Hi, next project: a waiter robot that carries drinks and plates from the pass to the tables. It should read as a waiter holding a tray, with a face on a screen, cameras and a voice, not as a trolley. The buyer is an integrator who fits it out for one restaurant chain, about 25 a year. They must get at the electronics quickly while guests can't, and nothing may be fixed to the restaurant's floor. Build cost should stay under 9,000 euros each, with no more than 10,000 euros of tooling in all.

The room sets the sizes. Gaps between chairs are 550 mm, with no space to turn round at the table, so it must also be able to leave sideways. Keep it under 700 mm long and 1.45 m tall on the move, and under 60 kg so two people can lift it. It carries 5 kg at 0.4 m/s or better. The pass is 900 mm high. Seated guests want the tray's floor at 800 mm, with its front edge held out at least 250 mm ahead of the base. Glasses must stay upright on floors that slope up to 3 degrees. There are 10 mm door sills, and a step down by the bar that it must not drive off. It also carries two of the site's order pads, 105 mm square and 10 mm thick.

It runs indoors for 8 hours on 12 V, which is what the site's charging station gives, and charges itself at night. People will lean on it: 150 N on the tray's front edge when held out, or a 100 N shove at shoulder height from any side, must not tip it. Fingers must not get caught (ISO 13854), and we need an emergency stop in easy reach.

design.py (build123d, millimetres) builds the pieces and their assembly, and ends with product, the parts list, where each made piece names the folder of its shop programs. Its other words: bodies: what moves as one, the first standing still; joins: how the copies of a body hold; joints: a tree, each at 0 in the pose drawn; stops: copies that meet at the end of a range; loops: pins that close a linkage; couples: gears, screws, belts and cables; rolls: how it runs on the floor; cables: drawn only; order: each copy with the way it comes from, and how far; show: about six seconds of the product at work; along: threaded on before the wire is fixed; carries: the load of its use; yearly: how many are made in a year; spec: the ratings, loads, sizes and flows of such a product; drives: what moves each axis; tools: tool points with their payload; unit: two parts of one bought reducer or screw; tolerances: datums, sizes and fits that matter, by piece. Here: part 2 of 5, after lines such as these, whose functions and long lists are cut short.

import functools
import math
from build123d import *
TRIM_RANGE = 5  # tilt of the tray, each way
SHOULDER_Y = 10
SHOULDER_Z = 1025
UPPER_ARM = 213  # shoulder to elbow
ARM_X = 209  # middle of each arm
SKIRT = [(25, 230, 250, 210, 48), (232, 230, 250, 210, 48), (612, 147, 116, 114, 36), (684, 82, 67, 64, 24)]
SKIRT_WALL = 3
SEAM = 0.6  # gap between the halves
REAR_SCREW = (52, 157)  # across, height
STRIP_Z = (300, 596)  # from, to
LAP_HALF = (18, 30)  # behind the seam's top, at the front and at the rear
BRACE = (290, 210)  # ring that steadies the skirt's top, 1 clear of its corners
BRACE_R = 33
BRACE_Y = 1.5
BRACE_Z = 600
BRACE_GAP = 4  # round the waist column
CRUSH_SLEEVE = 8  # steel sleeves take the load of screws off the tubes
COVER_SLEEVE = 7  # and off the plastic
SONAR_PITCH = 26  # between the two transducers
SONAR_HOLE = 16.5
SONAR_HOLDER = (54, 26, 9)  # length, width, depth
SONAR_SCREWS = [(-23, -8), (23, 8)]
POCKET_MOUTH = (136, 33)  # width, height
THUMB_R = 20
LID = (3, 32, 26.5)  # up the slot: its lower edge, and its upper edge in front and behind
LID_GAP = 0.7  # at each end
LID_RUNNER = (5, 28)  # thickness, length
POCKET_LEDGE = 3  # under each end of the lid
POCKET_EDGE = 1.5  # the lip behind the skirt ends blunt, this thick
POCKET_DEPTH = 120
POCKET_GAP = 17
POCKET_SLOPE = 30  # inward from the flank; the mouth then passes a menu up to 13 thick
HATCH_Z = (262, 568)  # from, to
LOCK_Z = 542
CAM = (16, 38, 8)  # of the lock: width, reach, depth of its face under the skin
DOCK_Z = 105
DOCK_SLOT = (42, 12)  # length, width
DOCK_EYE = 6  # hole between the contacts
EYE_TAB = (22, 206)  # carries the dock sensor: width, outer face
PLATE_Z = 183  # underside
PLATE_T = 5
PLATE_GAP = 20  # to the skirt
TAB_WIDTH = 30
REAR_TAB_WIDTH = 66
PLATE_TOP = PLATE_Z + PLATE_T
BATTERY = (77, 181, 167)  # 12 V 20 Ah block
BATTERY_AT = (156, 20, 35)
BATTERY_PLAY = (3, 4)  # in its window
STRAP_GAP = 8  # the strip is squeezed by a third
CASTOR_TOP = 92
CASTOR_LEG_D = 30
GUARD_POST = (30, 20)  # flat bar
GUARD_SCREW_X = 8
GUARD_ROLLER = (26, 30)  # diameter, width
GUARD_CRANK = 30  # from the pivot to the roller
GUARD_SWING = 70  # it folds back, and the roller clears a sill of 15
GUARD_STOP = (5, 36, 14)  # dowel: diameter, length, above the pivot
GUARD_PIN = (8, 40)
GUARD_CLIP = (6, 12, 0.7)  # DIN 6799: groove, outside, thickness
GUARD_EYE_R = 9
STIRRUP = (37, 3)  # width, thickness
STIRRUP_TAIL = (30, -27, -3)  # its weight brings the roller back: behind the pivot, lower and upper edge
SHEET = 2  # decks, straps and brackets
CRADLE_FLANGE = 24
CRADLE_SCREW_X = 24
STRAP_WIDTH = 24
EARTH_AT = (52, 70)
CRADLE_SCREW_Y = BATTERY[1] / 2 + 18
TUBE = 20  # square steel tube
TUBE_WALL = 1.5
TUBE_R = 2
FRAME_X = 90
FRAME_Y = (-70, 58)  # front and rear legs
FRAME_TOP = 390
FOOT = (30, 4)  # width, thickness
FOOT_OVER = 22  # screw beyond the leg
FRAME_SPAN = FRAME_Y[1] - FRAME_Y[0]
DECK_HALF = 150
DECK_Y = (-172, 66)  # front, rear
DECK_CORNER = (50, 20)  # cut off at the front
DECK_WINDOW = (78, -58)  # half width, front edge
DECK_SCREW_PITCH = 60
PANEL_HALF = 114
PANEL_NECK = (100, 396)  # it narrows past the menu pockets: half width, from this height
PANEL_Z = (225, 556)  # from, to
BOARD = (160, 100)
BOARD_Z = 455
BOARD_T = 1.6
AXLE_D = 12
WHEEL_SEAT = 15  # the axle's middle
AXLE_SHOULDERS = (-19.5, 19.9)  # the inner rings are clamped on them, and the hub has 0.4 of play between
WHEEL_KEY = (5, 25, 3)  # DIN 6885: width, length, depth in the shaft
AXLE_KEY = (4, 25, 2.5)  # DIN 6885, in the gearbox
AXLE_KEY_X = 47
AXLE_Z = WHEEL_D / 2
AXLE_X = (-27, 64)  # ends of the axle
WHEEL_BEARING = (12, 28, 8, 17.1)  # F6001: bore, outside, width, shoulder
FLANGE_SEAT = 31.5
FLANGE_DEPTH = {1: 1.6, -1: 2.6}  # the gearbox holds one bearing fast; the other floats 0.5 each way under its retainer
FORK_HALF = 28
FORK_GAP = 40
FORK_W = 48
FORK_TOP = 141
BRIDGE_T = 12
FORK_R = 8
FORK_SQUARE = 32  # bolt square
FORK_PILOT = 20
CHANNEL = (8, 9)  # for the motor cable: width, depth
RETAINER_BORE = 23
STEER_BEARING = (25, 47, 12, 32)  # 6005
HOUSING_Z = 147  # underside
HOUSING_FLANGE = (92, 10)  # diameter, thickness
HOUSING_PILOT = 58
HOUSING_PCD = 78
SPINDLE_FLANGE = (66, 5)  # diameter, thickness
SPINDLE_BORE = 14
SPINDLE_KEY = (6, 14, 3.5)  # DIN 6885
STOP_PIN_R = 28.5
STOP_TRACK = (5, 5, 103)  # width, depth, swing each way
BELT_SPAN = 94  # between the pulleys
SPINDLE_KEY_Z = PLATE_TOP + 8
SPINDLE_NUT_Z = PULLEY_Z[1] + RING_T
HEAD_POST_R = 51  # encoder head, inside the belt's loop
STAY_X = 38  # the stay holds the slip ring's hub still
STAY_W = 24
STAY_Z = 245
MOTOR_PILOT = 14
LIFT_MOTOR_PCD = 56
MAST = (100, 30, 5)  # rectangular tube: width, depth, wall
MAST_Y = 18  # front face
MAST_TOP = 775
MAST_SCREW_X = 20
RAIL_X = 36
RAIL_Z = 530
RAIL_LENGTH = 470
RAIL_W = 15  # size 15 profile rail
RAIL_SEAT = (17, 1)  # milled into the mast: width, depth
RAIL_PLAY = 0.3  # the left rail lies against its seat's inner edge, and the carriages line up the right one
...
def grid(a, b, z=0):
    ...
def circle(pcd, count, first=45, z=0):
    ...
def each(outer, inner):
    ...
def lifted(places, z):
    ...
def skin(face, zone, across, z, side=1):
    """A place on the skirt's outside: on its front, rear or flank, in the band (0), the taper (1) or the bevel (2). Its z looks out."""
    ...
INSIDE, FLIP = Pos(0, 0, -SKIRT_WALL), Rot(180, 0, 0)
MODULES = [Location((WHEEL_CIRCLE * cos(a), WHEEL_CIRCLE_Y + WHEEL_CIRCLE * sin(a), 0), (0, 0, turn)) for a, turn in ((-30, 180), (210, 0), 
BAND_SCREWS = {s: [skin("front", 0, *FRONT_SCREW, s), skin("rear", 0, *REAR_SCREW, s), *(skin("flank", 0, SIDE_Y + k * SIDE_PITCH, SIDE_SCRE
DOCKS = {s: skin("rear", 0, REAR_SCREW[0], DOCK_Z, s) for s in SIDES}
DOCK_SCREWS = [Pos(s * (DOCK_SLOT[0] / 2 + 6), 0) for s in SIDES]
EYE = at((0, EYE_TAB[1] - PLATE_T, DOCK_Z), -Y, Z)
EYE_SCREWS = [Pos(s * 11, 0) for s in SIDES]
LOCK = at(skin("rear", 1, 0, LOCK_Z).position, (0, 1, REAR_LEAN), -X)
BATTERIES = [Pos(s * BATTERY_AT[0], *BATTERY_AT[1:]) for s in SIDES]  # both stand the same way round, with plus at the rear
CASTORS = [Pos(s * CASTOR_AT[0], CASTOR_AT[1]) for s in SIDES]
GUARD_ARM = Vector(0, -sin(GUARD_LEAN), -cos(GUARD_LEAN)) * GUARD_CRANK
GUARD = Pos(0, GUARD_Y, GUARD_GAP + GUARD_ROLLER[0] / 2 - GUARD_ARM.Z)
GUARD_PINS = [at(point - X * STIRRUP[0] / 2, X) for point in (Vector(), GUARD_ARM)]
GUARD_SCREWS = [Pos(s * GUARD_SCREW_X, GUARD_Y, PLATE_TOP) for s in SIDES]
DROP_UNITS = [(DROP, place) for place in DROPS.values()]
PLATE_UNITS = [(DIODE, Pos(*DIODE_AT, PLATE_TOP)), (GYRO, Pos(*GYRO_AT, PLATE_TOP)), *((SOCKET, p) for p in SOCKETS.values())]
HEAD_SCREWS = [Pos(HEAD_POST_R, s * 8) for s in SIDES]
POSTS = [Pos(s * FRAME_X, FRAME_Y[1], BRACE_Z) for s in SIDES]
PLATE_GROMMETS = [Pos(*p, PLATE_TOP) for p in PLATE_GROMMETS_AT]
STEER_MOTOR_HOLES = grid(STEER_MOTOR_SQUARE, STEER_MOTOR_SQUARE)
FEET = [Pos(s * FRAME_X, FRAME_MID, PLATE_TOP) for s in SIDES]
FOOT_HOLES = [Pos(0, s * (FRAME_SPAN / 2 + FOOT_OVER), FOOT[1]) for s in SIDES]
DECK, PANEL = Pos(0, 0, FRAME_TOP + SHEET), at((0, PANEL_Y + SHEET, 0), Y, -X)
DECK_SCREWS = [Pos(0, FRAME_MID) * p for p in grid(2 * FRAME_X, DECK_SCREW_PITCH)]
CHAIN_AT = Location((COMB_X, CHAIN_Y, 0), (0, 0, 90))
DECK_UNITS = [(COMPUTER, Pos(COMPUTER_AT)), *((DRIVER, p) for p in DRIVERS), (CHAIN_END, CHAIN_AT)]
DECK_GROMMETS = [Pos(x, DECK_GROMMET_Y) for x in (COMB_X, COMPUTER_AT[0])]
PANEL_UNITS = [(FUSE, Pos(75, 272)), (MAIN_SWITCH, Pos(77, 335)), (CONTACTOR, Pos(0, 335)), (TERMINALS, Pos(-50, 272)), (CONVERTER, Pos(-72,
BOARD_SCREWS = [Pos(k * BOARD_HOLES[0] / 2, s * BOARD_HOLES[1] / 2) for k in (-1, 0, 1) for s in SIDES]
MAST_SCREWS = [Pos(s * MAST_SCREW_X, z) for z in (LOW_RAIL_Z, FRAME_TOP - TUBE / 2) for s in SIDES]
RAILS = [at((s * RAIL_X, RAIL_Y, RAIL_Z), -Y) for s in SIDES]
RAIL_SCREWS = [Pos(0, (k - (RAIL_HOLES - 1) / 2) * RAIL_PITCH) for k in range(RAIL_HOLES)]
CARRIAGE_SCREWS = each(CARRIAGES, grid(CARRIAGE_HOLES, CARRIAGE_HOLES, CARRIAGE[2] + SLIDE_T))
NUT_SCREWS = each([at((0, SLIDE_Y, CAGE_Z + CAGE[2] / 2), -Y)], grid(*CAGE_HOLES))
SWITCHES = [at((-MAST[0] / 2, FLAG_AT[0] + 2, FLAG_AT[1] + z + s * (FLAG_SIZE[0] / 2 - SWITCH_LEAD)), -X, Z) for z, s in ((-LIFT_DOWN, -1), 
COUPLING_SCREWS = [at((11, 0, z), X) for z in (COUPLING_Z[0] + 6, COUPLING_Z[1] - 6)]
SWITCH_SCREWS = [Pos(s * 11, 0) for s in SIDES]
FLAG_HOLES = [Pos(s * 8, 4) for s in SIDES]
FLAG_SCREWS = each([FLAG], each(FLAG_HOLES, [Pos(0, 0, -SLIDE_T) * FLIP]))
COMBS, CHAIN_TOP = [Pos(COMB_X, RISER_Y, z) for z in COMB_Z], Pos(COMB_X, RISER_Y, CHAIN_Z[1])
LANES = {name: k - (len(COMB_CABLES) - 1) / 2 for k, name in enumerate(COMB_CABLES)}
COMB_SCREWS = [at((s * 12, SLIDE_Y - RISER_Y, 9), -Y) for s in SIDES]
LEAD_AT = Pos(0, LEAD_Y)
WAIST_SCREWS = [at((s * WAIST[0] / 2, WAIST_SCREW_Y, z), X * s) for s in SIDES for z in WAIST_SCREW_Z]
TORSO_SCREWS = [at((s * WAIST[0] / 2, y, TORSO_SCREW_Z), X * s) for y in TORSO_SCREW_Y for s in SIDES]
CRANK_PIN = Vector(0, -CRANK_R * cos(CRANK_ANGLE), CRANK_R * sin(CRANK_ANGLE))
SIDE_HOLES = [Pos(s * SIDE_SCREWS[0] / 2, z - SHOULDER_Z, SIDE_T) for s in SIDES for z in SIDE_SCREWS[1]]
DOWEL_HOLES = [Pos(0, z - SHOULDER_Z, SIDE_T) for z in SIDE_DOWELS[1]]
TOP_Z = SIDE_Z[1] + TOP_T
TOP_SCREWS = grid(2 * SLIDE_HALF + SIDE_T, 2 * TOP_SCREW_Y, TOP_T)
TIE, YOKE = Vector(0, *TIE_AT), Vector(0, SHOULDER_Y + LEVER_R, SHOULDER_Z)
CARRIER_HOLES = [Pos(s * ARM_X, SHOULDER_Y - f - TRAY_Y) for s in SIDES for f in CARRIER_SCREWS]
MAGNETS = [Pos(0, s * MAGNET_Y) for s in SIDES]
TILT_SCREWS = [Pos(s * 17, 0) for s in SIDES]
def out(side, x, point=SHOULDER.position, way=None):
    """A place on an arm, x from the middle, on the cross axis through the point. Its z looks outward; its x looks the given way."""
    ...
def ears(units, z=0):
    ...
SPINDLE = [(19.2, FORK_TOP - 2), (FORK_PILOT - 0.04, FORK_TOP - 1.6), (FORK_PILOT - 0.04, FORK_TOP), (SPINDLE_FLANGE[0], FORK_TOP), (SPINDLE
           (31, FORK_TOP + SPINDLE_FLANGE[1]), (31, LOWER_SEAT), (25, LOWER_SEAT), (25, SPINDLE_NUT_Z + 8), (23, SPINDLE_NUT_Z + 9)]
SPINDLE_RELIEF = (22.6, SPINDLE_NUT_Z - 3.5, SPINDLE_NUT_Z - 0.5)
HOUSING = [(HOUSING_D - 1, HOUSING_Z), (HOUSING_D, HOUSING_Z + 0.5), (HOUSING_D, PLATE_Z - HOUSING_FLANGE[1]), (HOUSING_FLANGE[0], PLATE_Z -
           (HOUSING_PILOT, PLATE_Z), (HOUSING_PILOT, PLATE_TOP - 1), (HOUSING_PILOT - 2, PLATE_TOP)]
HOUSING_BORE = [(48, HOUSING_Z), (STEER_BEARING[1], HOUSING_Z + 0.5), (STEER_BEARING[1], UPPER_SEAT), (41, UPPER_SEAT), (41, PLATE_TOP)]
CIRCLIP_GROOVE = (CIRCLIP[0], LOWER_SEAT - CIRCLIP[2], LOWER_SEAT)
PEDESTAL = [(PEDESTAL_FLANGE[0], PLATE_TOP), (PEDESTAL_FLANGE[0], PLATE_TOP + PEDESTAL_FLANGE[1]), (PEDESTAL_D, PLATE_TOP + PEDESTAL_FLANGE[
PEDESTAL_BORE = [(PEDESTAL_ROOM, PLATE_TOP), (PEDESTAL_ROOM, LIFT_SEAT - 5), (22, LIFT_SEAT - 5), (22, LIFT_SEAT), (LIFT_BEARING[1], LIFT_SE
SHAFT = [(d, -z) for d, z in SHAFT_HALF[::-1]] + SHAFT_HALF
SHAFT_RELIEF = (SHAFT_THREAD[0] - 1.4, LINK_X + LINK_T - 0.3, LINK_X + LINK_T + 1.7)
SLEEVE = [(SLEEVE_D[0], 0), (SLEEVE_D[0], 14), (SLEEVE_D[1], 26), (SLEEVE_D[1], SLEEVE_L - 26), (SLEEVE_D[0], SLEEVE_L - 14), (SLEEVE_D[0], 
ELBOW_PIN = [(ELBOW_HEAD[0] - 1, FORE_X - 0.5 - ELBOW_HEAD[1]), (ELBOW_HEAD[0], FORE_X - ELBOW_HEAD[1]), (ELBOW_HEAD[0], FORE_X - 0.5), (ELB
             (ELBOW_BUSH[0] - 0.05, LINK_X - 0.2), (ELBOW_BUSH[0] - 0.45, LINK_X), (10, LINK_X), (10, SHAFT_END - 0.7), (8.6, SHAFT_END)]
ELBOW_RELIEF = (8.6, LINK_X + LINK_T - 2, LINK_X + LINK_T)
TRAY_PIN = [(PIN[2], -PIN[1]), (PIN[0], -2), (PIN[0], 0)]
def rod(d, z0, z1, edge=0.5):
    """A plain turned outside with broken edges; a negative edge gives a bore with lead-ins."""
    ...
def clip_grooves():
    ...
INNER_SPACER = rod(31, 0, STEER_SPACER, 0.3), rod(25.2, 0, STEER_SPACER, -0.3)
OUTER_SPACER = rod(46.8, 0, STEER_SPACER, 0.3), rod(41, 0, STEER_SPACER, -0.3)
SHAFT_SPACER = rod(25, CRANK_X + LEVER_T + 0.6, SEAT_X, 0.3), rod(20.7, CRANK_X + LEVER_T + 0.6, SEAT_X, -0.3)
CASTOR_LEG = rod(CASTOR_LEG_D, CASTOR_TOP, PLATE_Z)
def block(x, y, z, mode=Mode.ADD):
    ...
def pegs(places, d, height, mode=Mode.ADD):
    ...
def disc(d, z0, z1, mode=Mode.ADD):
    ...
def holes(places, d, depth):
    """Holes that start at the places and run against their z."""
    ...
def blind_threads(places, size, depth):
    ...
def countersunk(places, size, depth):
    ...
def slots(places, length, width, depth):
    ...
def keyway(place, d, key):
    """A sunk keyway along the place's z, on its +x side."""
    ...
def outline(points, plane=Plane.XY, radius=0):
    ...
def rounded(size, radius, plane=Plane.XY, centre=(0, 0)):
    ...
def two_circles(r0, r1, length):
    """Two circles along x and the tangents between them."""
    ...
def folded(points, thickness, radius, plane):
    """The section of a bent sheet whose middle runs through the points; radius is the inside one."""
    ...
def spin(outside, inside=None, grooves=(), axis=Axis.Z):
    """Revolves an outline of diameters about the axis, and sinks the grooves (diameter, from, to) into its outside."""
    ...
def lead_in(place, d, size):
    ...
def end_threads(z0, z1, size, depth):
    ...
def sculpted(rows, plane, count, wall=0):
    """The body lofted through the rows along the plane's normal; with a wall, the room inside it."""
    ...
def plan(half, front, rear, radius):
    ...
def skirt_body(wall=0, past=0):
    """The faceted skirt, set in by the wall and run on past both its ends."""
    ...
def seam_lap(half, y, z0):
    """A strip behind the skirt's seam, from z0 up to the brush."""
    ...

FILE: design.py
def make_front_lap():
    """Bonded to the right half and to the seam strip's end; it keeps spills out of the seam."""
    low, high = (skin("front", 1, 0, z).position for z in STRIP_Z)
    with BuildPart() as lap:
        seam_lap(LAP_HALF[0], -SKIRT[0][2], STRIP_Z[1] - 10)
        split(bisect_by=Plane(high, X, high - low))
    return lap.part


def make_rear_lap():
    """Bonded to the left half. It closes the seam over the hatch, and its ramp of 3 degrees draws the lock's cam tight."""
    half, low = LAP_HALF[1], HATCH_Z[1] + 0.5
    ramp = Plane((LOCK * Pos(-CAM[0] / 2, 0, -CAM[2])).position, z_dir=Plane(skin("rear", 1, 0, LOCK_Z)).z_dir)
    with BuildPart() as seat:
        add(skirt_body(SKIRT_WALL, 5))
        block((-half, half), (0, SKIRT[0][3]), (low, low + 16), Mode.INTERSECT)
        split(bisect_by=ramp)
    with BuildPart() as lap:
        seam_lap(half, SKIRT[0][3], low + 14)
        add(seat.part)
    return lap.part


def make_skirt_brace():
    """It stands on the frame's posts, and takes a lean on the skirt before the skirt meets the column."""
    with BuildPart() as brace:
        extrude(rounded(BRACE, BRACE_R, centre=(0, BRACE_Y)), SHEET)
        extrude(rounded([side + 2 * BRACE_GAP for side in WAIST], WAIST_R + BRACE_GAP), SHEET, mode=CUT)
        holes(lifted(POSTS, SHEET - BRACE_Z), CLEAR[6], SHEET)
    return brace.part


POCKET_LIP, POCKET_DOWN = Vector(0.7, 0), Vector(-cos(POCKET_SLOPE), -sin(POCKET_SLOPE))


def make_menu_pocket():
    """Bonded behind the slot in the skirt's flank. A menu slides down it by its own weight, and a thumb reaches it through the notch."""
    half, lip, mouth = POCKET_MOUTH[0] / 2 - POCKET_LEDGE, POCKET_LIP, POCKET_GAP / sin(POCKET_SLOPE)
    down, back = POCKET_DOWN, Vector(sin(POCKET_SLOPE), -cos(POCKET_SLOPE))

    def channel(wall):
        floor, step = lip + down * (POCKET_DEPTH + wall), wall / sin(POCKET_SLOPE)
        return outline([lip - X * step, floor - back * wall, floor + back * (POCKET_GAP + wall), lip + X * (mouth + step)], Plane.YZ)

    thumb = THUMB_R + 4
    with BuildPart() as scoop:
        pegs([Pos(lip) * FLIP], 2 * THUMB_R, THUMB_R)
        split(bisect_by=Plane((0, mouth / 2, 0), z_dir=(0, -back.X, -back.Y)))
    with BuildPart() as pocket:
        extrude(channel(SHELL), half + SHELL, both=True)
        block((-half - 9, half + 9), (-10, mouth + 8), (-SHELL, 0))
        extrude(outline([(0, 0), (-thumb, 0), (-thumb, -thumb * tan(POCKET_SLOPE))], Plane.YZ), thumb, both=True)
        extrude(channel(0), half, both=True, mode=CUT)
        block((-half, half), (lip.X - POCKET_EDGE / tan(POCKET_SLOPE), lip.X), (-POCKET_EDGE, 0), CUT)
        add(scoop.part, mode=CUT)
    return pocket.part


def make_pocket_lid():
    """It lies flush in the slot. A fingertip in the notch draws it out on its two runners."""
    (low, high, behind), (t, length), half = LID, LID_RUNNER, POCKET_MOUTH[0] / 2
    runner = [X * low, POCKET_LIP + POCKET_DOWN * 2, POCKET_LIP + POCKET_DOWN * length, X * behind + POCKET_DOWN * (length + (behind - POCKET_LIP.X) * cos(POCKET_SLOPE)), X * behind]
    with BuildPart() as lid:
        extrude(outline([(low, 0), (behind, 0), (high, SKIRT_WALL - 1), (high, SKIRT_WALL), (low, SKIRT_WALL)], Plane.YZ), half, both=True)
        extrude(rounded((2 * (half - LID_GAP), high - low), 3.5, centre=(0, (low + high) / 2)), SKIRT_WALL, mode=Mode.INTERSECT)
        for s in SIDES:
            extrude(outline(runner, Plane.YZ.offset(s * (half - POCKET_LEDGE - 0.5))), t, dir=-X * s)
    return lid.part


def make_sonar_holder():
    with BuildPart() as holder:
        extrude(rounded(SONAR_HOLDER[:2], 3), -SONAR_HOLDER[2])
        holes([Pos(s * SONAR_PITCH / 2, 0) for s in SIDES], SONAR_HOLE, SONAR_HOLDER[2])
        holes([Pos(*p) for p in SONAR_SCREWS], 1.7, SONAR_HOLDER[2])
    return holder.part


# ---- Base
def make_base_plate():
    _, half, front, rear, radius = SKIRT[0]
    top = Pos(0, 0, PLATE_TOP)
    with BuildPart() as plate:
        extrude(Pos(0, 0, PLATE_Z) * plan(half - PLATE_GAP, front - PLATE_GAP, rear - PLATE_GAP, radius - PLATE_GAP), PLATE_T, dir=Z)
        for s in SIDES:
            for k, screw_at in enumerate(BAND_SCREWS[s]):
                rise, middle = PLATE_Z + PLATE_T / 2 - screw_at.position.Z, -SKIRT_WALL - PLATE_T / 2
                drop = DOCK_Z - REAR_SCREW[1] - 14 if k == 1 else -14
                tab = folded([(drop, middle), (rise, middle), (rise, -PLATE_GAP - 5)], PLATE_T, PLATE_T * 1.3, Plane(screw_at * at((0, 0, 0), X)))
                extrude(tab, (REAR_TAB_WIDTH if k == 1 else TAB_WIDTH) / 2, both=True)
            holes(each(BAND_SCREWS[s], [INSIDE]), 5, PLATE_T + 1)
            slots([DOCKS[s] * INSIDE], *DOCK_SLOT, PLATE_T)
            holes(each([DOCKS[s] * INSIDE], DOCK_SCREWS), 3, PLATE_T)
        y, z = EYE_TAB[1] - PLATE_T / 2, PLATE_Z + PLATE_T / 2
        extrude(folded([(y, DOCK_Z - 18), (y, z), (rear - PLATE_GAP - 5, z)], PLATE_T, PLATE_T * 1.3, Plane.YZ), EYE_TAB[0] / 2, both=True)
        holes([EYE], DOCK_EYE + 3, PLATE_T)
        holes(each([EYE], EYE_SCREWS), 3, PLATE_T)
        modules, motors = each(MODULES, [top]), each(MODULES, [Pos(BELT_SPAN, 0, PLATE_TOP)])
        holes(modules, HOUSING_PILOT + 0.3, PLATE_T)
        holes(each(modules, circle(HOUSING_PCD, 4)), CLEAR[6], PLATE_T)
        holes(each(modules, HEAD_SCREWS) + ears(PLATE_UNITS), 3, PLATE_T)
        pegs(ears(DROP_UNITS, -PLATE_T), 3, PLATE_T, CUT)
        holes(lifted(CASTORS, PLATE_TOP), CLEAR[8], PLATE_T)
        holes(GUARD_SCREWS, CLEAR[6], PLATE_T)
        slots(motors, MOTOR_PILOT + 2.4, MOTOR_PILOT + 0.4, PLATE_T)
        slots(each(motors, STEER_MOTOR_HOLES), 6, 3.6, PLATE_T)
        holes([LEAD_AT * top], MOTOR_PILOT + 0.2, PLATE_T)
        holes(each([LEAD_AT * top], circle(LIFT_MOTOR_PCD, 4, 0)), 4, PLATE_T)
        holes(each([LEAD_AT * top], circle(PEDESTAL_PCD, 4)) + each(FEET, [p * Pos(0, 0, -FOOT[1]) for p in FOOT_HOLES]) + [top * Pos(EARTH_AT)], 5, PLATE_T)
        for battery in each(BATTERIES, [Pos(0, 0, PLATE_TOP - BATTERY_AT[2])]):
            extrude(rounded([side + play for side, play in zip(BATTERY, BATTERY_PLAY)], 3, Plane(battery)), -PLATE_T, mode=CUT)
            holes([battery * Pos(x, s * CRADLE_SCREW_Y) for x in (-CRADLE_SCREW_X, 0, CRADLE_SCREW_X) for s in SIDES], 5, PLATE_T)
        holes(PLATE_GROMMETS, DECK_GROMMET[1], PLATE_T)
    return plate.part


def top_hat(crown_z, brim_z, width):
    """A strip bent over or under a battery, with a flange at each end."""
    wall, brim = BATTERY[1] / 2 + 4, BATTERY[1] / 2 + 4 + CRADLE_FLANGE
    extrude(folded([(-brim, brim_z), (-wall, brim_z), (-wall, crown_z), (wall, crown_z), (wall, brim_z), (brim, brim_z)], SHEET, SHEET, Plane.YZ), width / 2, both=True)


def make_battery_cradle():
    under = PLATE_Z - BATTERY_AT[2]
    with BuildPart() as cradle:
        top_hat(-SHEET / 2, under - SHEET / 2, BATTERY[0] - 7)
        holes(grid(2 * CRADLE_SCREW_X, 2 * CRADLE_SCREW_Y, under), CLEAR[5], SHEET)
        holes([Pos(0, s * CRADLE_SCREW_Y, under) for s in SIDES], 9, SHEET)
    return cradle.part


def make_battery_strap():
    over = PLATE_TOP - BATTERY_AT[2]
    with BuildPart() as strap:
        top_hat(BATTERY[2] + STRAP_GAP + SHEET / 2, over + SHEET / 2, STRAP_WIDTH)
        holes([Pos(0, s * CRADLE_SCREW_Y, over + SHEET) for s in SIDES], CLEAR[5], SHEET)
    return strap.part


TOMMY_HOLE = at((CASTOR_LEG_D / 2, 0, (CASTOR_TOP + PLATE_Z) / 2), X)


def make_castor_leg():
    """A bar through its cross hole holds it while castor and screw are tightened."""
    with BuildPart() as leg:
        spin(CASTOR_LEG)
        end_threads(CASTOR_TOP, PLATE_Z, 8, 18)
        holes([TOMMY_HOLE], 6, CASTOR_LEG_D)
    return leg.part


GUARD_POST_Z = (-GUARD_EYE_R - 1, PLATE_Z - GUARD.position.Z)
GUARD_GROOVE = (GUARD_CLIP[0], STIRRUP[0] + 0.5, STIRRUP[0] + 0.55 + GUARD_CLIP[2])


def make_guard_post():
    """About the stirrup's pivot."""
    (width, depth), (d, _, above) = GUARD_POST, GUARD_STOP
    with BuildPart() as post:
        block((-width / 2, width / 2), (-depth / 2, depth / 2), GUARD_POST_Z)
        holes([at((width / 2, 0, 0), X)], GUARD_PIN[0], width)
        holes([at((width / 2, 0, above), X)], d, width)
        blind_threads([Pos(s * GUARD_SCREW_X, 0, GUARD_POST_Z[1]) for s in SIDES], 6, 14)
    return post.part


def make_guard_stirrup():
    """About its pivot. Its horns bear on the dowel when the roller is on the floor, and its tail meets the dowel when a sill has folded it back."""
    (width, t), (behind, low, high), (d, _, above) = STIRRUP, STIRRUP_TAIL, GUARD_STOP
    x, y, roller, stop = (width - t) / 2, behind - t / 2, Vector(GUARD_ARM.Y, GUARD_ARM.Z), above * cos(GUARD_SWING) - d / 2
    with BuildPart() as stirrup:
        extrude(folded([(-x, -y), (-x, y), (x, y), (x, -y)], t, t, Plane.XY), GUARD_CRANK + 2 * GUARD_EYE_R, both=True)
        with BuildSketch(Plane.YZ):
            SlotCenterPoint(roller / 2, roller, 2 * GUARD_EYE_R)
            with Locations((-d / 2, -d)):
                RectangleRounded(GUARD_EYE_R - d / 2, above + 2 * d, 2, align=(Align.MAX, Align.MIN))
            Polygon((-d, low), (behind + 1, low), (behind + 1, high), (behind - 3 * t, high), (above + t, stop), (-d, stop), align=None)
        extrude(amount=width, both=True, mode=Mode.INTERSECT)
        pegs(GUARD_PINS, GUARD_PIN[0], width, CUT)
    return stirrup.part


GUARD_TYRE = rod(GUARD_ROLLER[0], 0, GUARD_ROLLER[1], 1), rod(GUARD_PIN[0] + 0.2, 0, GUARD_ROLLER[1], -0.5)


def make_guard_roller():
    with BuildPart() as roller:
        spin(*GUARD_TYRE)
    return roller.part


def tube(length, size=(TUBE, TUBE), wall=TUBE_WALL):
    extrude(rounded(size, TUBE_R), length / 2, both=True)
    extrude(rounded([side - 2 * wall for side in size], max(TUBE_R - wall, 0.5)), length / 2, both=True, mode=CUT)


LEG_L, CROSS_L, SIDE_L, MAST_L = FRAME_TOP - PLATE_TOP - FOOT[1], 2 * FRAME_X - TUBE, FRAME_SPAN - TUBE, MAST_TOP - PLATE_TOP
POST_L = BRACE_Z - PLATE_TOP - FOOT[1]
MAST_AT = Pos(0, MAST_Y + MAST[1] / 2, PLATE_TOP + MAST_L / 2)


def make_frame_foot():
    with BuildPart() as foot:
        extrude(rounded((FOOT[0], FRAME_SPAN + 2 * FOOT_OVER + 16), 6), FOOT[1])
        holes(FOOT_HOLES, CLEAR[6], FOOT[1])
    return foot.part


def make_frame_leg():
    with BuildPart() as leg:
        tube(LEG_L)
    return leg.part


def make_frame_post():
    with BuildPart() as post:
        tube(POST_L)
    return post.part


CROSS_HOLES = [at((0, TUBE / 2, s * MAST_SCREW_X), Y) for s in SIDES]


def make_frame_cross_tube():
    with BuildPart() as cross:
        tube(CROSS_L)
        holes(CROSS_HOLES, CLEAR[5], TUBE)
        holes(CROSS_HOLES, CRUSH_SLEEVE + 0.2, TUBE / 2)
    return cross.part


def make_frame_side_tube():
    with BuildPart() as side:
        tube(SIDE_L)
        holes([at((TUBE / 2, 0, s * DECK_SCREW_PITCH / 2), X) for s in SIDES], 2.8, TUBE_WALL + 1)
    return side.part


def make_deck():
    (front, rear), (half, window), post = DECK_Y, DECK_WINDOW, (FRAME_X + TUBE / 2 + 1, FRAME_Y[1] - TUBE / 2 - 4)
    edge = [(DECK_HALF - DECK_CORNER[0], front), (DECK_HALF, front + DECK_CORNER[1]), (DECK_HALF, rear), (post[0], rear), post, (half, post[1]), (half, window)]
    with BuildPart() as deck:
        extrude(outline(edge + [(-x, y) for x, y in edge[::-1]], radius=4), SHEET, dir=-Z)
        extrude(rounded([side + 0.6 for side in CHAIN_END[0][:2]], 3, Plane(CHAIN_AT)), -SHEET, mode=CUT)
        holes(DECK_SCREWS, CLEAR[4], SHEET)
        holes(ears(DECK_UNITS), CLINCH[3][0], SHEET)
        holes(DECK_GROMMETS, DECK_GROMMET[1], SHEET)
    return deck.part


def make_panel():
    edge = [(PANEL_HALF, PANEL_Z[0]), (PANEL_HALF, PANEL_NECK[1] - 20), PANEL_NECK, (PANEL_NECK[0], PANEL_Z[1])]
    with BuildPart() as panel:
        extrude(outline(edge + [(-x, y) for x, y in edge[::-1]], radius=10), SHEET, dir=-Z)
        holes(MAST_SCREWS, CLEAR[5], SHEET)
        holes(ears(PANEL_UNITS), CLINCH[3][0], SHEET)
        holes([Pos(*PANEL_GROMMET_AT)], PANEL_GROMMET[1], SHEET)
        holes(each([Pos(0, BOARD_Z)], BOARD_SCREWS), 4.2, SHEET)
    return panel.part


def make_controller_board():
    with BuildPart() as board:
        Box(*BOARD, BOARD_T, align=STAND)
        holes(lifted(BOARD_SCREWS, BOARD_T), 3.2, BOARD_T)
    return board.part


# ---- Wheel module
def make_fork():
    low = AXLE_Z - FORK_W / 2
    cheek = at((FORK_HALF, 0, AXLE_Z), X)
    with BuildPart() as fork:
        block((-FORK_HALF, FORK_HALF), (-FORK_W / 2, FORK_W / 2), (low, FORK_TOP))
        extrude(rounded((FORK_GAP, 200), FORK_R + 1, Plane.XZ, (0, FORK_TOP - BRIDGE_T - 100)), FORK_W, both=True, mode=CUT)
        holes([cheek], WHEEL_BEARING[1], 2 * FORK_HALF)
        holes(each([cheek], grid(FORK_SQUARE, FORK_SQUARE)), 4, 2 * FORK_HALF)
        for s in SIDES:
            mouth = at((s * FORK_HALF, 0, AXLE_Z), X * s)
            holes([mouth], FLANGE_SEAT, FLANGE_DEPTH[s])
            lead_in(mouth * Pos(0, 0, -FLANGE_DEPTH[s]), WHEEL_BEARING[1], 0.3)
        holes([Pos(0, 0, FORK_TOP)], FORK_PILOT, CHANNEL[1])
        block((-FORK_HALF, FORK_HALF), (-CHANNEL[0] / 2, CHANNEL[0] / 2), (FORK_TOP - CHANNEL[1], FORK_TOP), CUT)
        blind_threads(grid(FORK_SQUARE, FORK_SQUARE, FORK_TOP), 5, 8.5)
    return fork.part


def make_bearing_retainer():
    with BuildPart() as retainer:
        extrude(rounded((FORK_W - 4, FORK_W - 4), 6), SHEET)
        holes([Pos(0, 0, SHEET)], RETAINER_BORE, SHEET)
        holes(grid(FORK_SQUARE, FORK_SQUARE, SHEET), CLEAR[4], SHEET)
    return retainer.part


def make_axle():
    with BuildPart() as axle:
        spin(rod(AXLE_D, *AXLE_X))
        spin(rod(WHEEL_SEAT, *AXLE_SHOULDERS, 0.3))
        end_threads(*AXLE_X, 5, 11)
        keyway(Pos(), WHEEL_SEAT, WHEEL_KEY)
        keyway(Pos(0, 0, AXLE_KEY_X), AXLE_D, AXLE_KEY)
    return axle.part


def make_spindle():
    flange = FORK_TOP + SPINDLE_FLANGE[1]
    with BuildPart() as spindle:
        spin(SPINDLE, rod(SPINDLE_BORE, SPINDLE[0][1], SPINDLE[-1][1], -0.5), [SPINDLE_RELIEF])
        countersunk(grid(FORK_SQUARE, FORK_SQUARE, flange), 5, SPINDLE_FLANGE[1])
        holes([Pos(0, STOP_PIN_R, flange)], 4, SPINDLE_FLANGE[1])
        keyway(Pos(0, 0, SPINDLE_KEY_Z), STEER_BEARING[0], SPINDLE_KEY)
    return spindle.part

def make_steering_housing():
    """The stop pin runs in the track in its underside, and keeps the wheel's gearmotor off the skirt."""
    width, depth, swing = STOP_TRACK
    with BuildPart() as housing:
        spin(HOUSING, HOUSING_BORE)
        disc(*CIRCLIP_GROOVE, CUT)
        holes(circle(HOUSING_PCD, 4, z=PLATE_Z), 6, HOUSING_FLANGE[1])
        with BuildSketch(Plane.XY.offset(HOUSING_Z)):
            SlotArc(Edge.make_circle(STOP_PIN_R, start_angle=90 - swing, end_angle=90 + swing), width)
        extrude(amount=depth, dir=Z, mode=CUT)
    return housing.part


def make_inner_spacer():
    with BuildPart() as spacer:
        spin(*INNER_SPACER)
    return spacer.part


def make_outer_spacer():
    with BuildPart() as spacer:
        spin(*OUTER_SPACER)
    return spacer.part


def make_slip_ring_stay():
    foot, top = SPINDLE_NUT_Z + SHEET / 2, STAY_Z - SHEET / 2
    with BuildPart() as stay:
        extrude(folded([(HEAD_POST_R + 6, foot), (STAY_X, foot), (STAY_X, top), (-STAY_W / 2, top)], SHEET, SHEET, Plane.XZ), STAY_W / 2, both=True)
        holes(lifted(HEAD_SCREWS, SPINDLE_NUT_Z + SHEET), CLEAR[3], SHEET)
        holes([Pos(0, 0, STAY_Z)], PANEL_GROMMET[1], SHEET)
    return stay.part


# ---- Lift
def rail_seat(side):
    """On the fixed mast's front, open at its top."""
    inner, low, high = RAIL_X - RAIL_W / 2 - RAIL_PLAY * (side < 0), RAIL_Z - RAIL_LENGTH / 2 - 8, MAST_TOP + 14
    return rounded((RAIL_SEAT[0], high - low), 6, Plane.XZ.offset(MAST[1] / 2), (side * (inner + RAIL_SEAT[0] / 2), (low + high) / 2 - MAST_AT.position.Z))


def make_fixed_mast():
    home = MAST_AT.inverse()
    with BuildPart() as mast:
        tube(MAST_L, MAST[:2], MAST[2])
        for s in SIDES:
            extrude(rail_seat(s), RAIL_SEAT[1], dir=Y, mode=CUT)
        holes(each([home], each(RAILS, RAIL_SCREWS)), 4, MAST[2] + 1)
        holes(each([home * PANEL * Pos(0, 0, -SHEET - TUBE)], MAST_SCREWS), 5, MAST[2] + 1)
        holes(each([home], each(SWITCHES, SWITCH_SCREWS)), 3, MAST[2] + 1)
    return mast.part


def make_moving_mast():
    x, y = SLIDE_HALF - SLIDE_T / 2, SLIDE_Y + SLIDE_T / 2
    with BuildPart() as mast:
        extrude(folded([(-x, SLIDE_BACK), (-x, y), (x, y), (x, SLIDE_BACK)], SLIDE_T, SLIDE_T * 1.25, Plane.XY.offset(SLIDE_Z[0])), SLIDE_Z[1] - SLIDE_Z[0], dir=Z)
        holes(CARRIAGE_SCREWS, CLEAR[4], SLIDE_T)
        holes(NUT_SCREWS, 4, SLIDE_T)
        countersunk(FLAG_SCREWS, 4, SLIDE_T)
        holes(WAIST_SCREWS + each([CHAIN_TOP, *COMBS], COMB_SCREWS), 3, WAIST_T + SLIDE_T)
        holes(TORSO_SCREWS, 4, WAIST_T + SLIDE_T)
        holes([out(s, SLIDE_HALF) * p for s in SIDES for p in SIDE_HOLES], CLINCH[5][0], SIDE_T + SLIDE_T)
        holes([out(s, SLIDE_HALF) * p for s in SIDES for p in DOWEL_HOLES], SIDE_DOWELS[0], SIDE_T + SLIDE_T)
        for z, height in ((518, 64), (690, 130), (850, 130)):
            extrude(rounded((80, height), 20, Plane.XZ, (0, z)), 2 * SLIDE_Y, both=True, mode=CUT)
    return mast.part


def cage_slot():
    with BuildSketch() as sketch:
        with Locations((0, CAGE[1] / 2)):
            SlotCenterToCenter(CAGE[1], LEAD_D + 2 * NUT_FLOAT, rotation=90)
    return sketch.sketch


def make_nut_cage():
    """Its upper lip only rests on the load cell and the nut, and its wall keeps the nut from turning. An obstacle or a hand lifts it off, and the torso with it."""
    with BuildPart() as cage:
        Box(*CAGE)
        block((-CAGE[0], CAGE[0]), (-NUT[0] / 2 - NUT_FLOAT, CAGE[1]), (-CAGE_GAP / 2, CAGE_GAP / 2), CUT)
        extrude(cage_slot(), CAGE[2] / 2, both=True, mode=CUT)
        holes(each([at((0, CAGE[1] / 2, 0), Y)], grid(*CAGE_HOLES)), CLEAR[4], CAGE[1])
    return cage.part


def make_limit_flag():
    with BuildPart() as flag:
        extrude(rounded(FLAG_SIZE[:2], 2), FLAG_SIZE[2])
        holes(lifted(FLAG_HOLES, FLAG_SIZE[2]), 4, FLAG_SIZE[2])
    return flag.part


KEY_HOLES = [at((PEDESTAL_D / 2, 0, screw_at.position.Z), X) for screw_at in COUPLING_SCREWS]


def make_screw_pedestal():
    with BuildPart() as pedestal:
        spin(PEDESTAL, PEDESTAL_BORE)
        holes(circle(PEDESTAL_PCD, 4, z=PLATE_TOP + PEDESTAL_FLANGE[1]), CLEAR[5], PEDESTAL_FLANGE[1])
        blind_threads(circle(CAP_PCD, 4, z=PEDESTAL_RIM), 3, 7)
        holes(KEY_HOLES, 6, PEDESTAL_D / 2)
    return pedestal.part


def make_bearing_cap():
    with BuildPart() as cap:
        disc(PEDESTAL_D + 2, 0, CAP_T)
        disc(21, 0, CAP_T, CUT)
        countersunk(circle(CAP_PCD, 4, z=CAP_T), 3, CAP_T)
    return cap.part


def web_bracket(front):
    """A shelf on the moving mast's web, with the foot that is screwed to it."""
    web = SLIDE_Y - RISER_Y
    block((-22, 22), (-front, web), (-5, 4))
    block((-17, 17), (web - 3, web), (4, 13))
    pegs(COMB_SCREWS, CLEAR[3], 3, CUT)


def make_cable_comb():
    """The column's cables snap into it, clear of the lead screw."""
    with BuildPart() as comb:
        web_bracket(5)
        for name, d in COMB_CABLES.items():
            x = LANES[name] * COMB_PITCH
            holes([Pos(x, 0, 4)], d, 9)
            block((x - 0.4 * d, x + 0.4 * d), (-5, 0), (-5, 4), CUT)
    return comb.part


def make_waist_cover():
    """One sheet wrapped round the column; its seam lies at the front, behind the tray."""
    x, y = (WAIST[0] - WAIST_T) / 2, (WAIST[1] - WAIST_T) / 2
    with BuildPart() as cover:
        wrap = folded([(SEAM / 2, -y), (x, -y), (x, y), (-x, y), (-x, -y), (-SEAM / 2, -y)], WAIST_T, WAIST_R - WAIST_T, Plane.XY.offset(WAIST_Z[0]))
        extrude(wrap, WAIST_Z[1] - WAIST_Z[0], dir=Z)
        countersunk(WAIST_SCREWS, 3, WAIST_T)
        holes(TORSO_SCREWS, 5, WAIST_T)
    return cover.part


# ---- Shoulder frame and arms
def make_side_plate():
    low, high = (z - SHOULDER_Z for z in SIDE_Z)
    with BuildPart() as plate:
        extrude(rounded((2 * SIDE_HALF, high - low), 4, centre=(0, (low + high) / 2)), SIDE_T)
        holes([Pos(0, 0, SIDE_T)], SHAFT_BEARING[1], SHAFT_BEARING[2])
        lead_in(Pos(0, 0, SIDE_T), SHAFT_BEARING[1], 0.4)
        holes([Pos(0, 0, SIDE_T)], GEARBOX_PILOT[0], SIDE_T)
        holes(DOWEL_HOLES, SIDE_DOWELS[0], SIDE_T)
        holes(SIDE_HOLES + grid(GEARBOX_SQUARE, GEARBOX_SQUARE, SIDE_T), CLEAR[5], SIDE_T)
        holes([Pos(s * (TIE.Y - SHOULDER_Y), TIE.Z - SHOULDER_Z, SIDE_T) for s in SIDES], CLEAR[6], SIDE_T)
        for window in SIDE_WINDOWS:
            extrude(rounded(window[0], 8, centre=window[1]), SIDE_T, mode=CUT)
        blind_threads([at((s * TOP_SCREW_Y, high, SIDE_T / 2), Y) for s in SIDES], 5, 12)
    return plate.part


SIDE_WINDOWS = [((60, 34), (0, -59)), ((36, 26), (0, 46))]


def make_top_plate():
    with BuildPart() as plate:
        extrude(rounded((2 * SIDE_X + 4, 2 * SIDE_HALF - 8), 6), TOP_T)
        holes(TOP_SCREWS, CLEAR[5], TOP_T)
        holes([Pos(0, 0, TOP_T)], NECK_PILOT + 0.3, TOP_T)
        holes([Pos(*p, TOP_T) for p in NECK_SCREWS], 5, TOP_T)
    return plate.part


LINK_KEY_X = SHAFT_RELIEF[1] - LINK_KEY_WALL - LINK_KEY[1] / 2
LINK_KEY_SEAT = (*LINK_KEY[:2], LINK_KEY[2] + (SHAFT_D - SHAFT_SEAT) / 2)  # it runs on into the shoulder, so that the link bears on its straight flank


def make_shoulder_shaft():
    d, near, far = SHAFT_RELIEF
    with BuildPart() as shaft:
        spin(SHAFT, grooves=[SHAFT_RELIEF, (d, -far, -near)])
        end_threads(-SHAFT_END, SHAFT_END, 5, 8)
        keyway(Pos(0, 0, GEAR_X), SHAFT_D, GEAR_KEY)
        for s in SIDES:
            keyway(Pos(0, 0, s * LINK_KEY_X), SHAFT_D, LINK_KEY_SEAT)
    return shaft.part


def make_level_sleeve():
    with BuildPart() as sleeve:
        spin(SLEEVE, rod(SLEEVE_BUSH[0], 0, SLEEVE_L, -0.5))
        blind_threads(each([at((0, 0, 0), -Z), at((0, 0, SLEEVE_L))], circle(SLEEVE_PCD, 6, 0)), 3, 8)
    return sleeve.part


def sleeve_arm(length, tip, first):
    extrude(two_circles(HUB_R, tip, length), LEVER_T, dir=Z)
    disc(SHAFT_D + 0.6, 0, LEVER_T, CUT)
    countersunk(circle(SLEEVE_PCD, 6, first, LEVER_T), 3, LEVER_T)


def make_level_lever():
    with BuildPart() as lever:
        sleeve_arm(LEVER_R, 10, 0)
        holes([Pos(LEVER_R, 0, LEVER_T)], CLEAR[6], LEVER_T)
    return lever.part


def make_level_crank():
    with BuildPart() as crank:
        sleeve_arm(CRANK_R, EYE_R, CRANK_ANGLE)
        holes([Pos(CRANK_R, 0, LEVER_T)], 6, LEVER_T)
    return crank.part


def cross_bar(half):
    with BuildPart() as bar:
        spin(rod(BAR_D - 0.05, -half, half), grooves=clip_grooves())
        end_threads(-half, half, 6, 13)
    return bar.part


def make_yoke_bar():
    return cross_bar(LEVER_X)


def make_tie_bar():
    return cross_bar(SLIDE_HALF)


def make_shaft_spacer():
    with BuildPart() as spacer:
        spin(*SHAFT_SPACER)
    return spacer.part


LINK_KEYWAY = SHAFT_SEAT / 2 + 2.3
SHUTTER_HOLES = [Pos(LINK_SCREWS[1], s * SHUTTER_SCREW_Y, LINK_T) for s in SIDES]


def make_upper_arm_link():
    with BuildPart() as link:
        extrude(two_circles(*LINK_R, UPPER_ARM), LINK_T, dir=Z)
        disc(LINK_HUB[0], -LINK_HUB[1], 0)
        disc(SHAFT_SEAT, -LINK_HUB[1], LINK_T, CUT)
        lead_in(Pos(0, 0, -LINK_HUB[1]) * FLIP, SHAFT_SEAT, 0.4)
        block((0, LINK_KEYWAY), (-LINK_KEY[0] / 2, LINK_KEY[0] / 2), (-LINK_HUB[1], LINK_T), CUT)
        holes([Pos(UPPER_ARM, 0, LINK_T)], 10, LINK_T)
        lead_in(Pos(UPPER_ARM, 0) * FLIP, 10, 0.3)
        holes([Pos(x, 0, LINK_T) for x in LINK_SCREWS], CLEAR[4], LINK_T)
        holes(SHUTTER_HOLES, 3, LINK_T)
        for start, end in zip((14, *LINK_SCREWS), (*LINK_SCREWS, UPPER_ARM - 6)):
            slots([Pos((start + end) / 2, 0, LINK_T)], end - start - 20, 14, LINK_T)
    return link.part


def make_levelling_rod():
    with BuildPart() as link:
        with BuildSketch():
            Rectangle(UPPER_ARM, 10, align=(Align.MIN, Align.CENTER))
            with Locations((0, 0), (UPPER_ARM, 0)):
                Circle(EYE_R)
        extrude(amount=LEVER_T)
        holes([Pos(x, 0, LEVER_T) for x in (0, UPPER_ARM)], ROD_BUSH[1], LEVER_T)
    return link.part


def make_forearm_bar():
    """Along x from the elbow, with y up."""
    (low, high), pin = FORE_BAR_H, (-CRANK_PIN.Y, CRANK_PIN.Z)
    with BuildPart() as bar:
        with BuildSketch():
            Polygon((0, -15), (FORE_TAPER, low), (FORE_BAR, low), (FORE_BAR, high), (pin[0], high), (0, 15), align=None)
            Circle(15)
        extrude(amount=LINK_T / 2, both=True)
        holes([Pos(0, 0, LINK_T / 2)], ELBOW_BUSH[1], LINK_T)
        holes([Pos(*pin, LINK_T / 2)], 6, LINK_T)
        holes([at((x, high, 0), Y) for x in CARRIER_SCREWS], 4, high - low)
        blind_threads([at((COVER_SCREW, high, 0), Y)], 4, 8.5)
    return bar.part


def make_elbow_pin():
    with BuildPart() as pin:
        spin(ELBOW_PIN, grooves=[ELBOW_RELIEF])
        block((-ELBOW_HEAD[0], ELBOW_HEAD[0]), (-ELBOW_HEAD[2] / 2, ELBOW_HEAD[2] / 2), (0, SHAFT_END), Mode.INTERSECT)
        blind_threads([Pos(0, 0, SHAFT_END)], 5, 8)
    return pin.part


def arm_body(wall):
    with BuildPart() as body:
        with BuildSketch(Plane.YZ):
            with Locations((0, -UPPER_ARM / 2)):
                SlotCenterToCenter(UPPER_ARM, 2 * (ARM_R - wall), rotation=90)
        extrude(amount=ARM_T / 2 - wall, both=True)
        fillet([e for f in body.faces().filter_by(Axis.X) for e in f.edges()], ARM_EDGE - wall)
    return body.part


def upper_arm_cover(outer, side):  # parted down its middle
    """One half of the cover, about the shoulder. The forearm swings in the opening at its elbow."""
    gap = [(0, 0), (0, ELBOW_TOP), (-50, ELBOW_TOP), (-50, -50), (50 * tan(ELBOW_OPENING), -50)]
    with BuildPart() as cover:
        add(arm_body(0))
        add(arm_body(SHELL), mode=CUT)
        extrude(outline([(y, z - UPPER_ARM) for y, z in gap], Plane.YZ), FOREARM[0][1] + 1, both=True, mode=CUT)
        split(bisect_by=Plane.YZ.offset(0.15 if outer else -0.15), keep=Keep.TOP if outer else Keep.BOTTOM)
        if outer:
            seats = [at((SHAFT_END - ARM_X, 0, -z), X) for z in (0, UPPER_ARM)]
            pegs(seats, 14, 2)
            holes(each(seats, [Pos(0, 0, ARM_T)]), CLEAR[5], ARM_T)
        else:
            hub = at((ARM_HUB_X - ARM_X, 0, 0), X)
            pegs([hub], 2 * ARM_R - 6, ARM_X - ARM_T / 2 - ARM_HUB_X + SHELL)
            pegs([hub], ARM_BORE, ARM_T, CUT)
            posts = [at((LINK_X - ARM_X, 0, -z), X) for z in LINK_SCREWS]
            pegs(each(posts, [Rot(180, 0, 0)]), ARM_POST, LINK_X - ARM_X + ARM_T / 2 - 1)
            holes(posts, 2.8, 14)
        if side < 0:
            mirror(about=Plane.YZ, mode=Mode.REPLACE)
    return cover.part


def make_left_outer_arm_cover():
    return upper_arm_cover(True, 1)


def make_right_outer_arm_cover():
    return upper_arm_cover(True, -1)


def make_left_inner_arm_cover():
    return upper_arm_cover(False, 1)


def make_right_inner_arm_cover():
    return upper_arm_cover(False, -1)


def make_forearm_cover():
    """About the elbow. It slides on over the bar, and is hollow for two thirds of its length. Its knuckle and its hood keep fingers out of the elbow."""
    (y, z), back, half = HOOD_END, ELBOW_OPENING + TRIM_RANGE + 5, FOREARM[0][1] - 3
    with BuildPart() as room:
        add(sculpted([(10, *FOREARM[0][1:]), *FOREARM[1:3]], Plane.XZ, 8, SHELL))
        block((-ARM_T, ARM_T), (0, -HOOD_R[0]), (z - 1, ARM_R), CUT)
    with BuildPart() as hood:
        pegs([at((-half, 0, 0), X)], 2 * HOOD_R[1], 2 * half)
        pegs([at((-HOOD_SLOT[1], 0, 0), X)], 2 * HOOD_R[0], 2 * HOOD_SLOT[1], CUT)
        block((-half, half), (-HOOD_R[1], y), (z, HOOD_R[1] + 1), Mode.INTERSECT)
    with BuildPart() as cover:
        add(sculpted(FOREARM, Plane.XZ, 10))
        add(room.part, mode=CUT)
        with BuildSketch(Plane.YZ):
            Circle(ELBOW_R[1])
            Polygon((0, 0), (-ARM_T, -ARM_T), (ARM_T * tan(back), -ARM_T), align=None, mode=Mode.INTERSECT)
        extrude(amount=half, both=True)
        pegs([at((-ARM_T / 2, 0, 0), X)], 2 * ELBOW_R[0], ARM_T, CUT)
        block((-ARM_T, ARM_T), (0, -ELBOW_R[0]), (0, ARM_R), CUT)
        add(hood.part)
        for x in (HOOD_SLOT[0], -HOOD_SLOT[1]):
            with BuildSketch(Plane.YZ.offset(x)):
                Circle(HOOD_SLOT[2])
                split(bisect_by=Plane.XZ, keep=Keep.BOTTOM)
            extrude(amount=HOOD_SLOT[1] - HOOD_SLOT[0], dir=X, mode=CUT)
        low, high = FORE_BAR_H
        extrude(outline([(0, -15.4), (-FORE_TAPER, low - 0.4), (-FORE_BAR, low - 0.4), (-FORE_BAR, high), (0, high)], Plane.YZ), LINK_T / 2 + 0.25, both=True, mode=CUT)
        holes([Pos(0, -COVER_SCREW, ARM_R)], CLEAR[4], ARM_R - FORE_BAR_H[1] + 1)
        holes([Pos(0, -COVER_SCREW, ARM_R)], 8.5, ARM_R - FORE_BAR_H[1] - 3)
        holes([at((0, -FORE_BAR, 15), -Y) * Pos(s * 10, 0) for s in SIDES], TUNNEL, FORE_BAR - FORE_HOLLOW + 10)
    return cover.part


def make_elbow_shutter():
    """About the elbow. It swings with the upper arm, and its tongues fill the hood's slots at every angle. One ear is screwed to the link, the other sits on the inner cover's post."""
    (front, back), (t, height), half, z = SHUTTER_Y, SHUTTER_EAR, LINK_X + LINK_T - ARM_X, UPPER_ARM - LINK_SCREWS[1]
    near, far, reach = HOOD_SLOT[0] + SHUTTER_PLAY, HOOD_SLOT[1] - SHUTTER_PLAY, 2 * HOOD_R[1]
    with BuildPart() as shutter:
        block((-half - t, half + t), SHUTTER_Y, (ELBOW_TOP + 4, z + height / 2))
        for x in (near, -far):
            with BuildSketch(Plane.YZ.offset(x)):
                Circle(HOOD_R[1])
                Polygon((back, reach), (-reach, reach), (-reach, reach / tan(SHUTTER_ARC)), (back, -back / tan(SHUTTER_ARC)), align=None, mode=Mode.INTERSECT)
                Polygon((front, 0), (back, 0), (back, z), (front, z), align=None)
                Circle(SHUTTER_R, mode=CUT)
            extrude(amount=far - near, dir=X)
        for x in (half, -half - t):
            with BuildSketch(Plane.YZ.offset(x)) as ear:
                with Locations((front, z)):
                    Rectangle(SHUTTER_SCREW_Y + 5 - front, height, align=(Align.MIN, Align.CENTER))
                fillet(ear.vertices().group_by(Axis.X)[-1], 5)
            extrude(amount=t, dir=X)
            pegs([at((x, 0, z), X)], ARM_POST + 0.6, t, CUT)
            pegs([at((x, s * SHUTTER_SCREW_Y, z), X) for s in SIDES], CLEAR[3], t, CUT)
    return shutter.part


def make_hand():  # one smooth mitten
    with BuildPart() as hand:
        add(sculpted(HAND, Plane.XZ, 14))
        split(bisect_by=Plane.XY.offset(PALM), keep=Keep.BOTTOM)
        block((-LINK_T / 2 - 0.25, LINK_T / 2 + 0.25), (-FORE_HOLLOW, -FORE_BAR - 1), (FORE_BAR_H[0] - 0.3, FORE_BAR_H[1]), CUT)
        holes([Pos(0, -f, PALM) for f in CARRIER_SCREWS], COVER_SLEEVE + 0.3, PALM - FORE_BAR_H[1] + 1)
        for s in SIDES:
            block((s * 7.5, s * 30), (1 - HAND[0][0], -HAND[0][0] - 16), (12.5, 17.5), CUT)  # way of the tilt sensor's lead
    return hand.part


def carrier_frame():
    """A frame under the tray, with a wing on each hand."""
    wing, inner, length = [SHOULDER_Y - f - TRAY_Y for f in CARRIER_SCREWS], CARRIER_SIZE[0] / 2, CARRIER_SIZE[1]
    half = [(inner, -length / 2), (ARM_X + 12, wing[1] - 14), (ARM_X + 12, wing[0] + 14), (inner, wing[0] + 40), (inner, length / 2)]
    with BuildPart() as carrier:
        extrude(outline(half + [(-x, y) for x, y in half[::-1]], radius=8), CARRIER_T, dir=-Z)
        for s in SIDES:
            extrude(rounded((116, length - 60), 14, centre=(s * 82, 0)), -CARRIER_T, mode=CUT)
        holes(grid(*PIN_PITCH), PIN[0] + 0.8, CARRIER_T)
        holes(MAGNETS, MAGNET[0] + 0.2, CARRIER_T)
        countersunk(CARRIER_HOLES, 4, CARRIER_T)
        holes(TILT_SCREWS, 3, CARRIER_T)
    return carrier.part


def open_edges(face):
    """A face's outline and its windows, without its round holes."""
    return [wire for wire in face.wires() if wire.edges().filter_by(GeomType.LINE)]


def make_tray_carrier():
    """Fingers meet its edges as they lift the tray, so these are broken."""
    with BuildPart() as carrier:
        add(carrier_frame())
        chamfer([edge for face in carrier.faces().filter_by(Axis.Z) for wire in open_edges(face) for edge in wire.edges()], CARRIER_EDGE)
    return carrier.part


def tray_dish(under):
    """The tray's hollow, or with under its underside. The sides slope at 45 degrees."""
    step, low = under * TRAY_T * tan(22.5), TRAY_T * (not under)
    with BuildPart() as dish:
        for z, inset in ((low, TRAY_H - TRAY_T - step), (low + TRAY_H - TRAY_T, -step)):
            with BuildSketch(Plane.XY.offset(z)):
                RectangleRounded(*(size - 2 * (rim + inset) for size, rim in zip(TRAY, TRAY_RIM)), TRAY_R - TRAY_RIM[1] - inset)
        loft(ruled=True)
    return dish.part


HANDLES = [Location((s * (TRAY[0] - TRAY_RIM[0]) / 2, 0, TRAY_H), (0, 0, 90)) for s in SIDES]


def make_tray():
    with BuildPart() as tray:
        extrude(rounded(TRAY, TRAY_R, Plane.XY.offset(TRAY_H)), -TRAY_T)
        add(tray_dish(True))
        add(tray_dish(False), mode=CUT)
        slots(HANDLES, *HANDLE, TRAY_T)
    return tray.part


def make_tray_pin():
    with BuildPart() as pin:
        spin(TRAY_PIN)
    return pin.part


# ---- Torso, neck and head
@functools.cache
def torso_shell():
    bottom, top, axis = TORSO[0][0], TORSO[-1][0], at((0, SHOULDER_Y, SHOULDER_Z), X)
    neck = [Pos(x, SHOULDER_Y + y, TOP_Z) for x, y in NECK_SCREWS]
    with BuildPart() as room:
        add(sculpted(TORSO, Plane.XY, 24, SHELL))
        block((-200, 200), (-200, 200), (bottom + SHELL, top - SHELL), Mode.INTERSECT)
        pegs([axis * Pos(0, 0, 3 - STUB_X)], 2 * (STUB_R - 4), 2 * (STUB_X - 3))
        pegs(neck, 12, 30, CUT)
        pegs(TORSO_SCREWS, 13, 40, CUT)
    with BuildPart() as stub:
        pegs([axis * Pos(0, 0, -STUB_X)], 2 * STUB_R, 2 * STUB_X)
        fillet(stub.edges().filter_by(GeomType.CIRCLE), 6)
    with BuildPart() as shell:
        add(sculpted(TORSO, Plane.XY, 24))
        add(stub.part)
        add(room.part, mode=CUT)
        pegs([axis * Pos(0, 0, -STUB_X - 1), axis * Pos(0, 0, STUB_X - 5)], STUB_BORE, 6, CUT)
        extrude(rounded((WAIST[0] + 1, WAIST[1] + 1), WAIST_R, Plane.XY.offset(bottom - 1)), 2 * SHELL, mode=CUT)
        with BuildSketch(Plane.XZ.offset(-WAIST[1] / 2 + 10)):
            with BuildLine():
                arch = Spline((-ARCH[0], bottom - 1), (-ARCH[0] / 2, (bottom + ARCH[1]) / 2 + 7), (0, ARCH[1]), (ARCH[0] / 2, (bottom + ARCH[1]) / 2 + 7), (ARCH[0], bottom - 1))
                Line(arch @ 1, arch @ 0)
            make_face()
        extrude(amount=80, dir=Y, mode=CUT)
        holes([Pos(0, SHOULDER_Y, top + 1)], NECK_TUBE + 1, 10)
        pegs(neck, CLEAR[5] + 0.5, 30, CUT)
        pegs(TORSO_SCREWS, CLEAR[4], 40, CUT)
        pegs(each(TORSO_SCREWS, [Pos(0, 0, 4)]), 8, 40, CUT)
        pegs([at((s * 95, VENT_AT[0] + 5 * i, VENT_AT[1] + 9 * j), X * s) for s in SIDES for i in SIDES for j in (-1, 0, 1)], 4, 30, CUT)
    return shell.part


def torso_half(way):  # parted along the shoulders
    with BuildPart() as half:
        add(torso_shell())
        split(bisect_by=Plane((0, SHOULDER_Y + way * 0.15, 0), z_dir=Y * way))
    return half.part


def make_chest_shell():
    return torso_half(-1)


def make_back_shell():
    return torso_half(1)
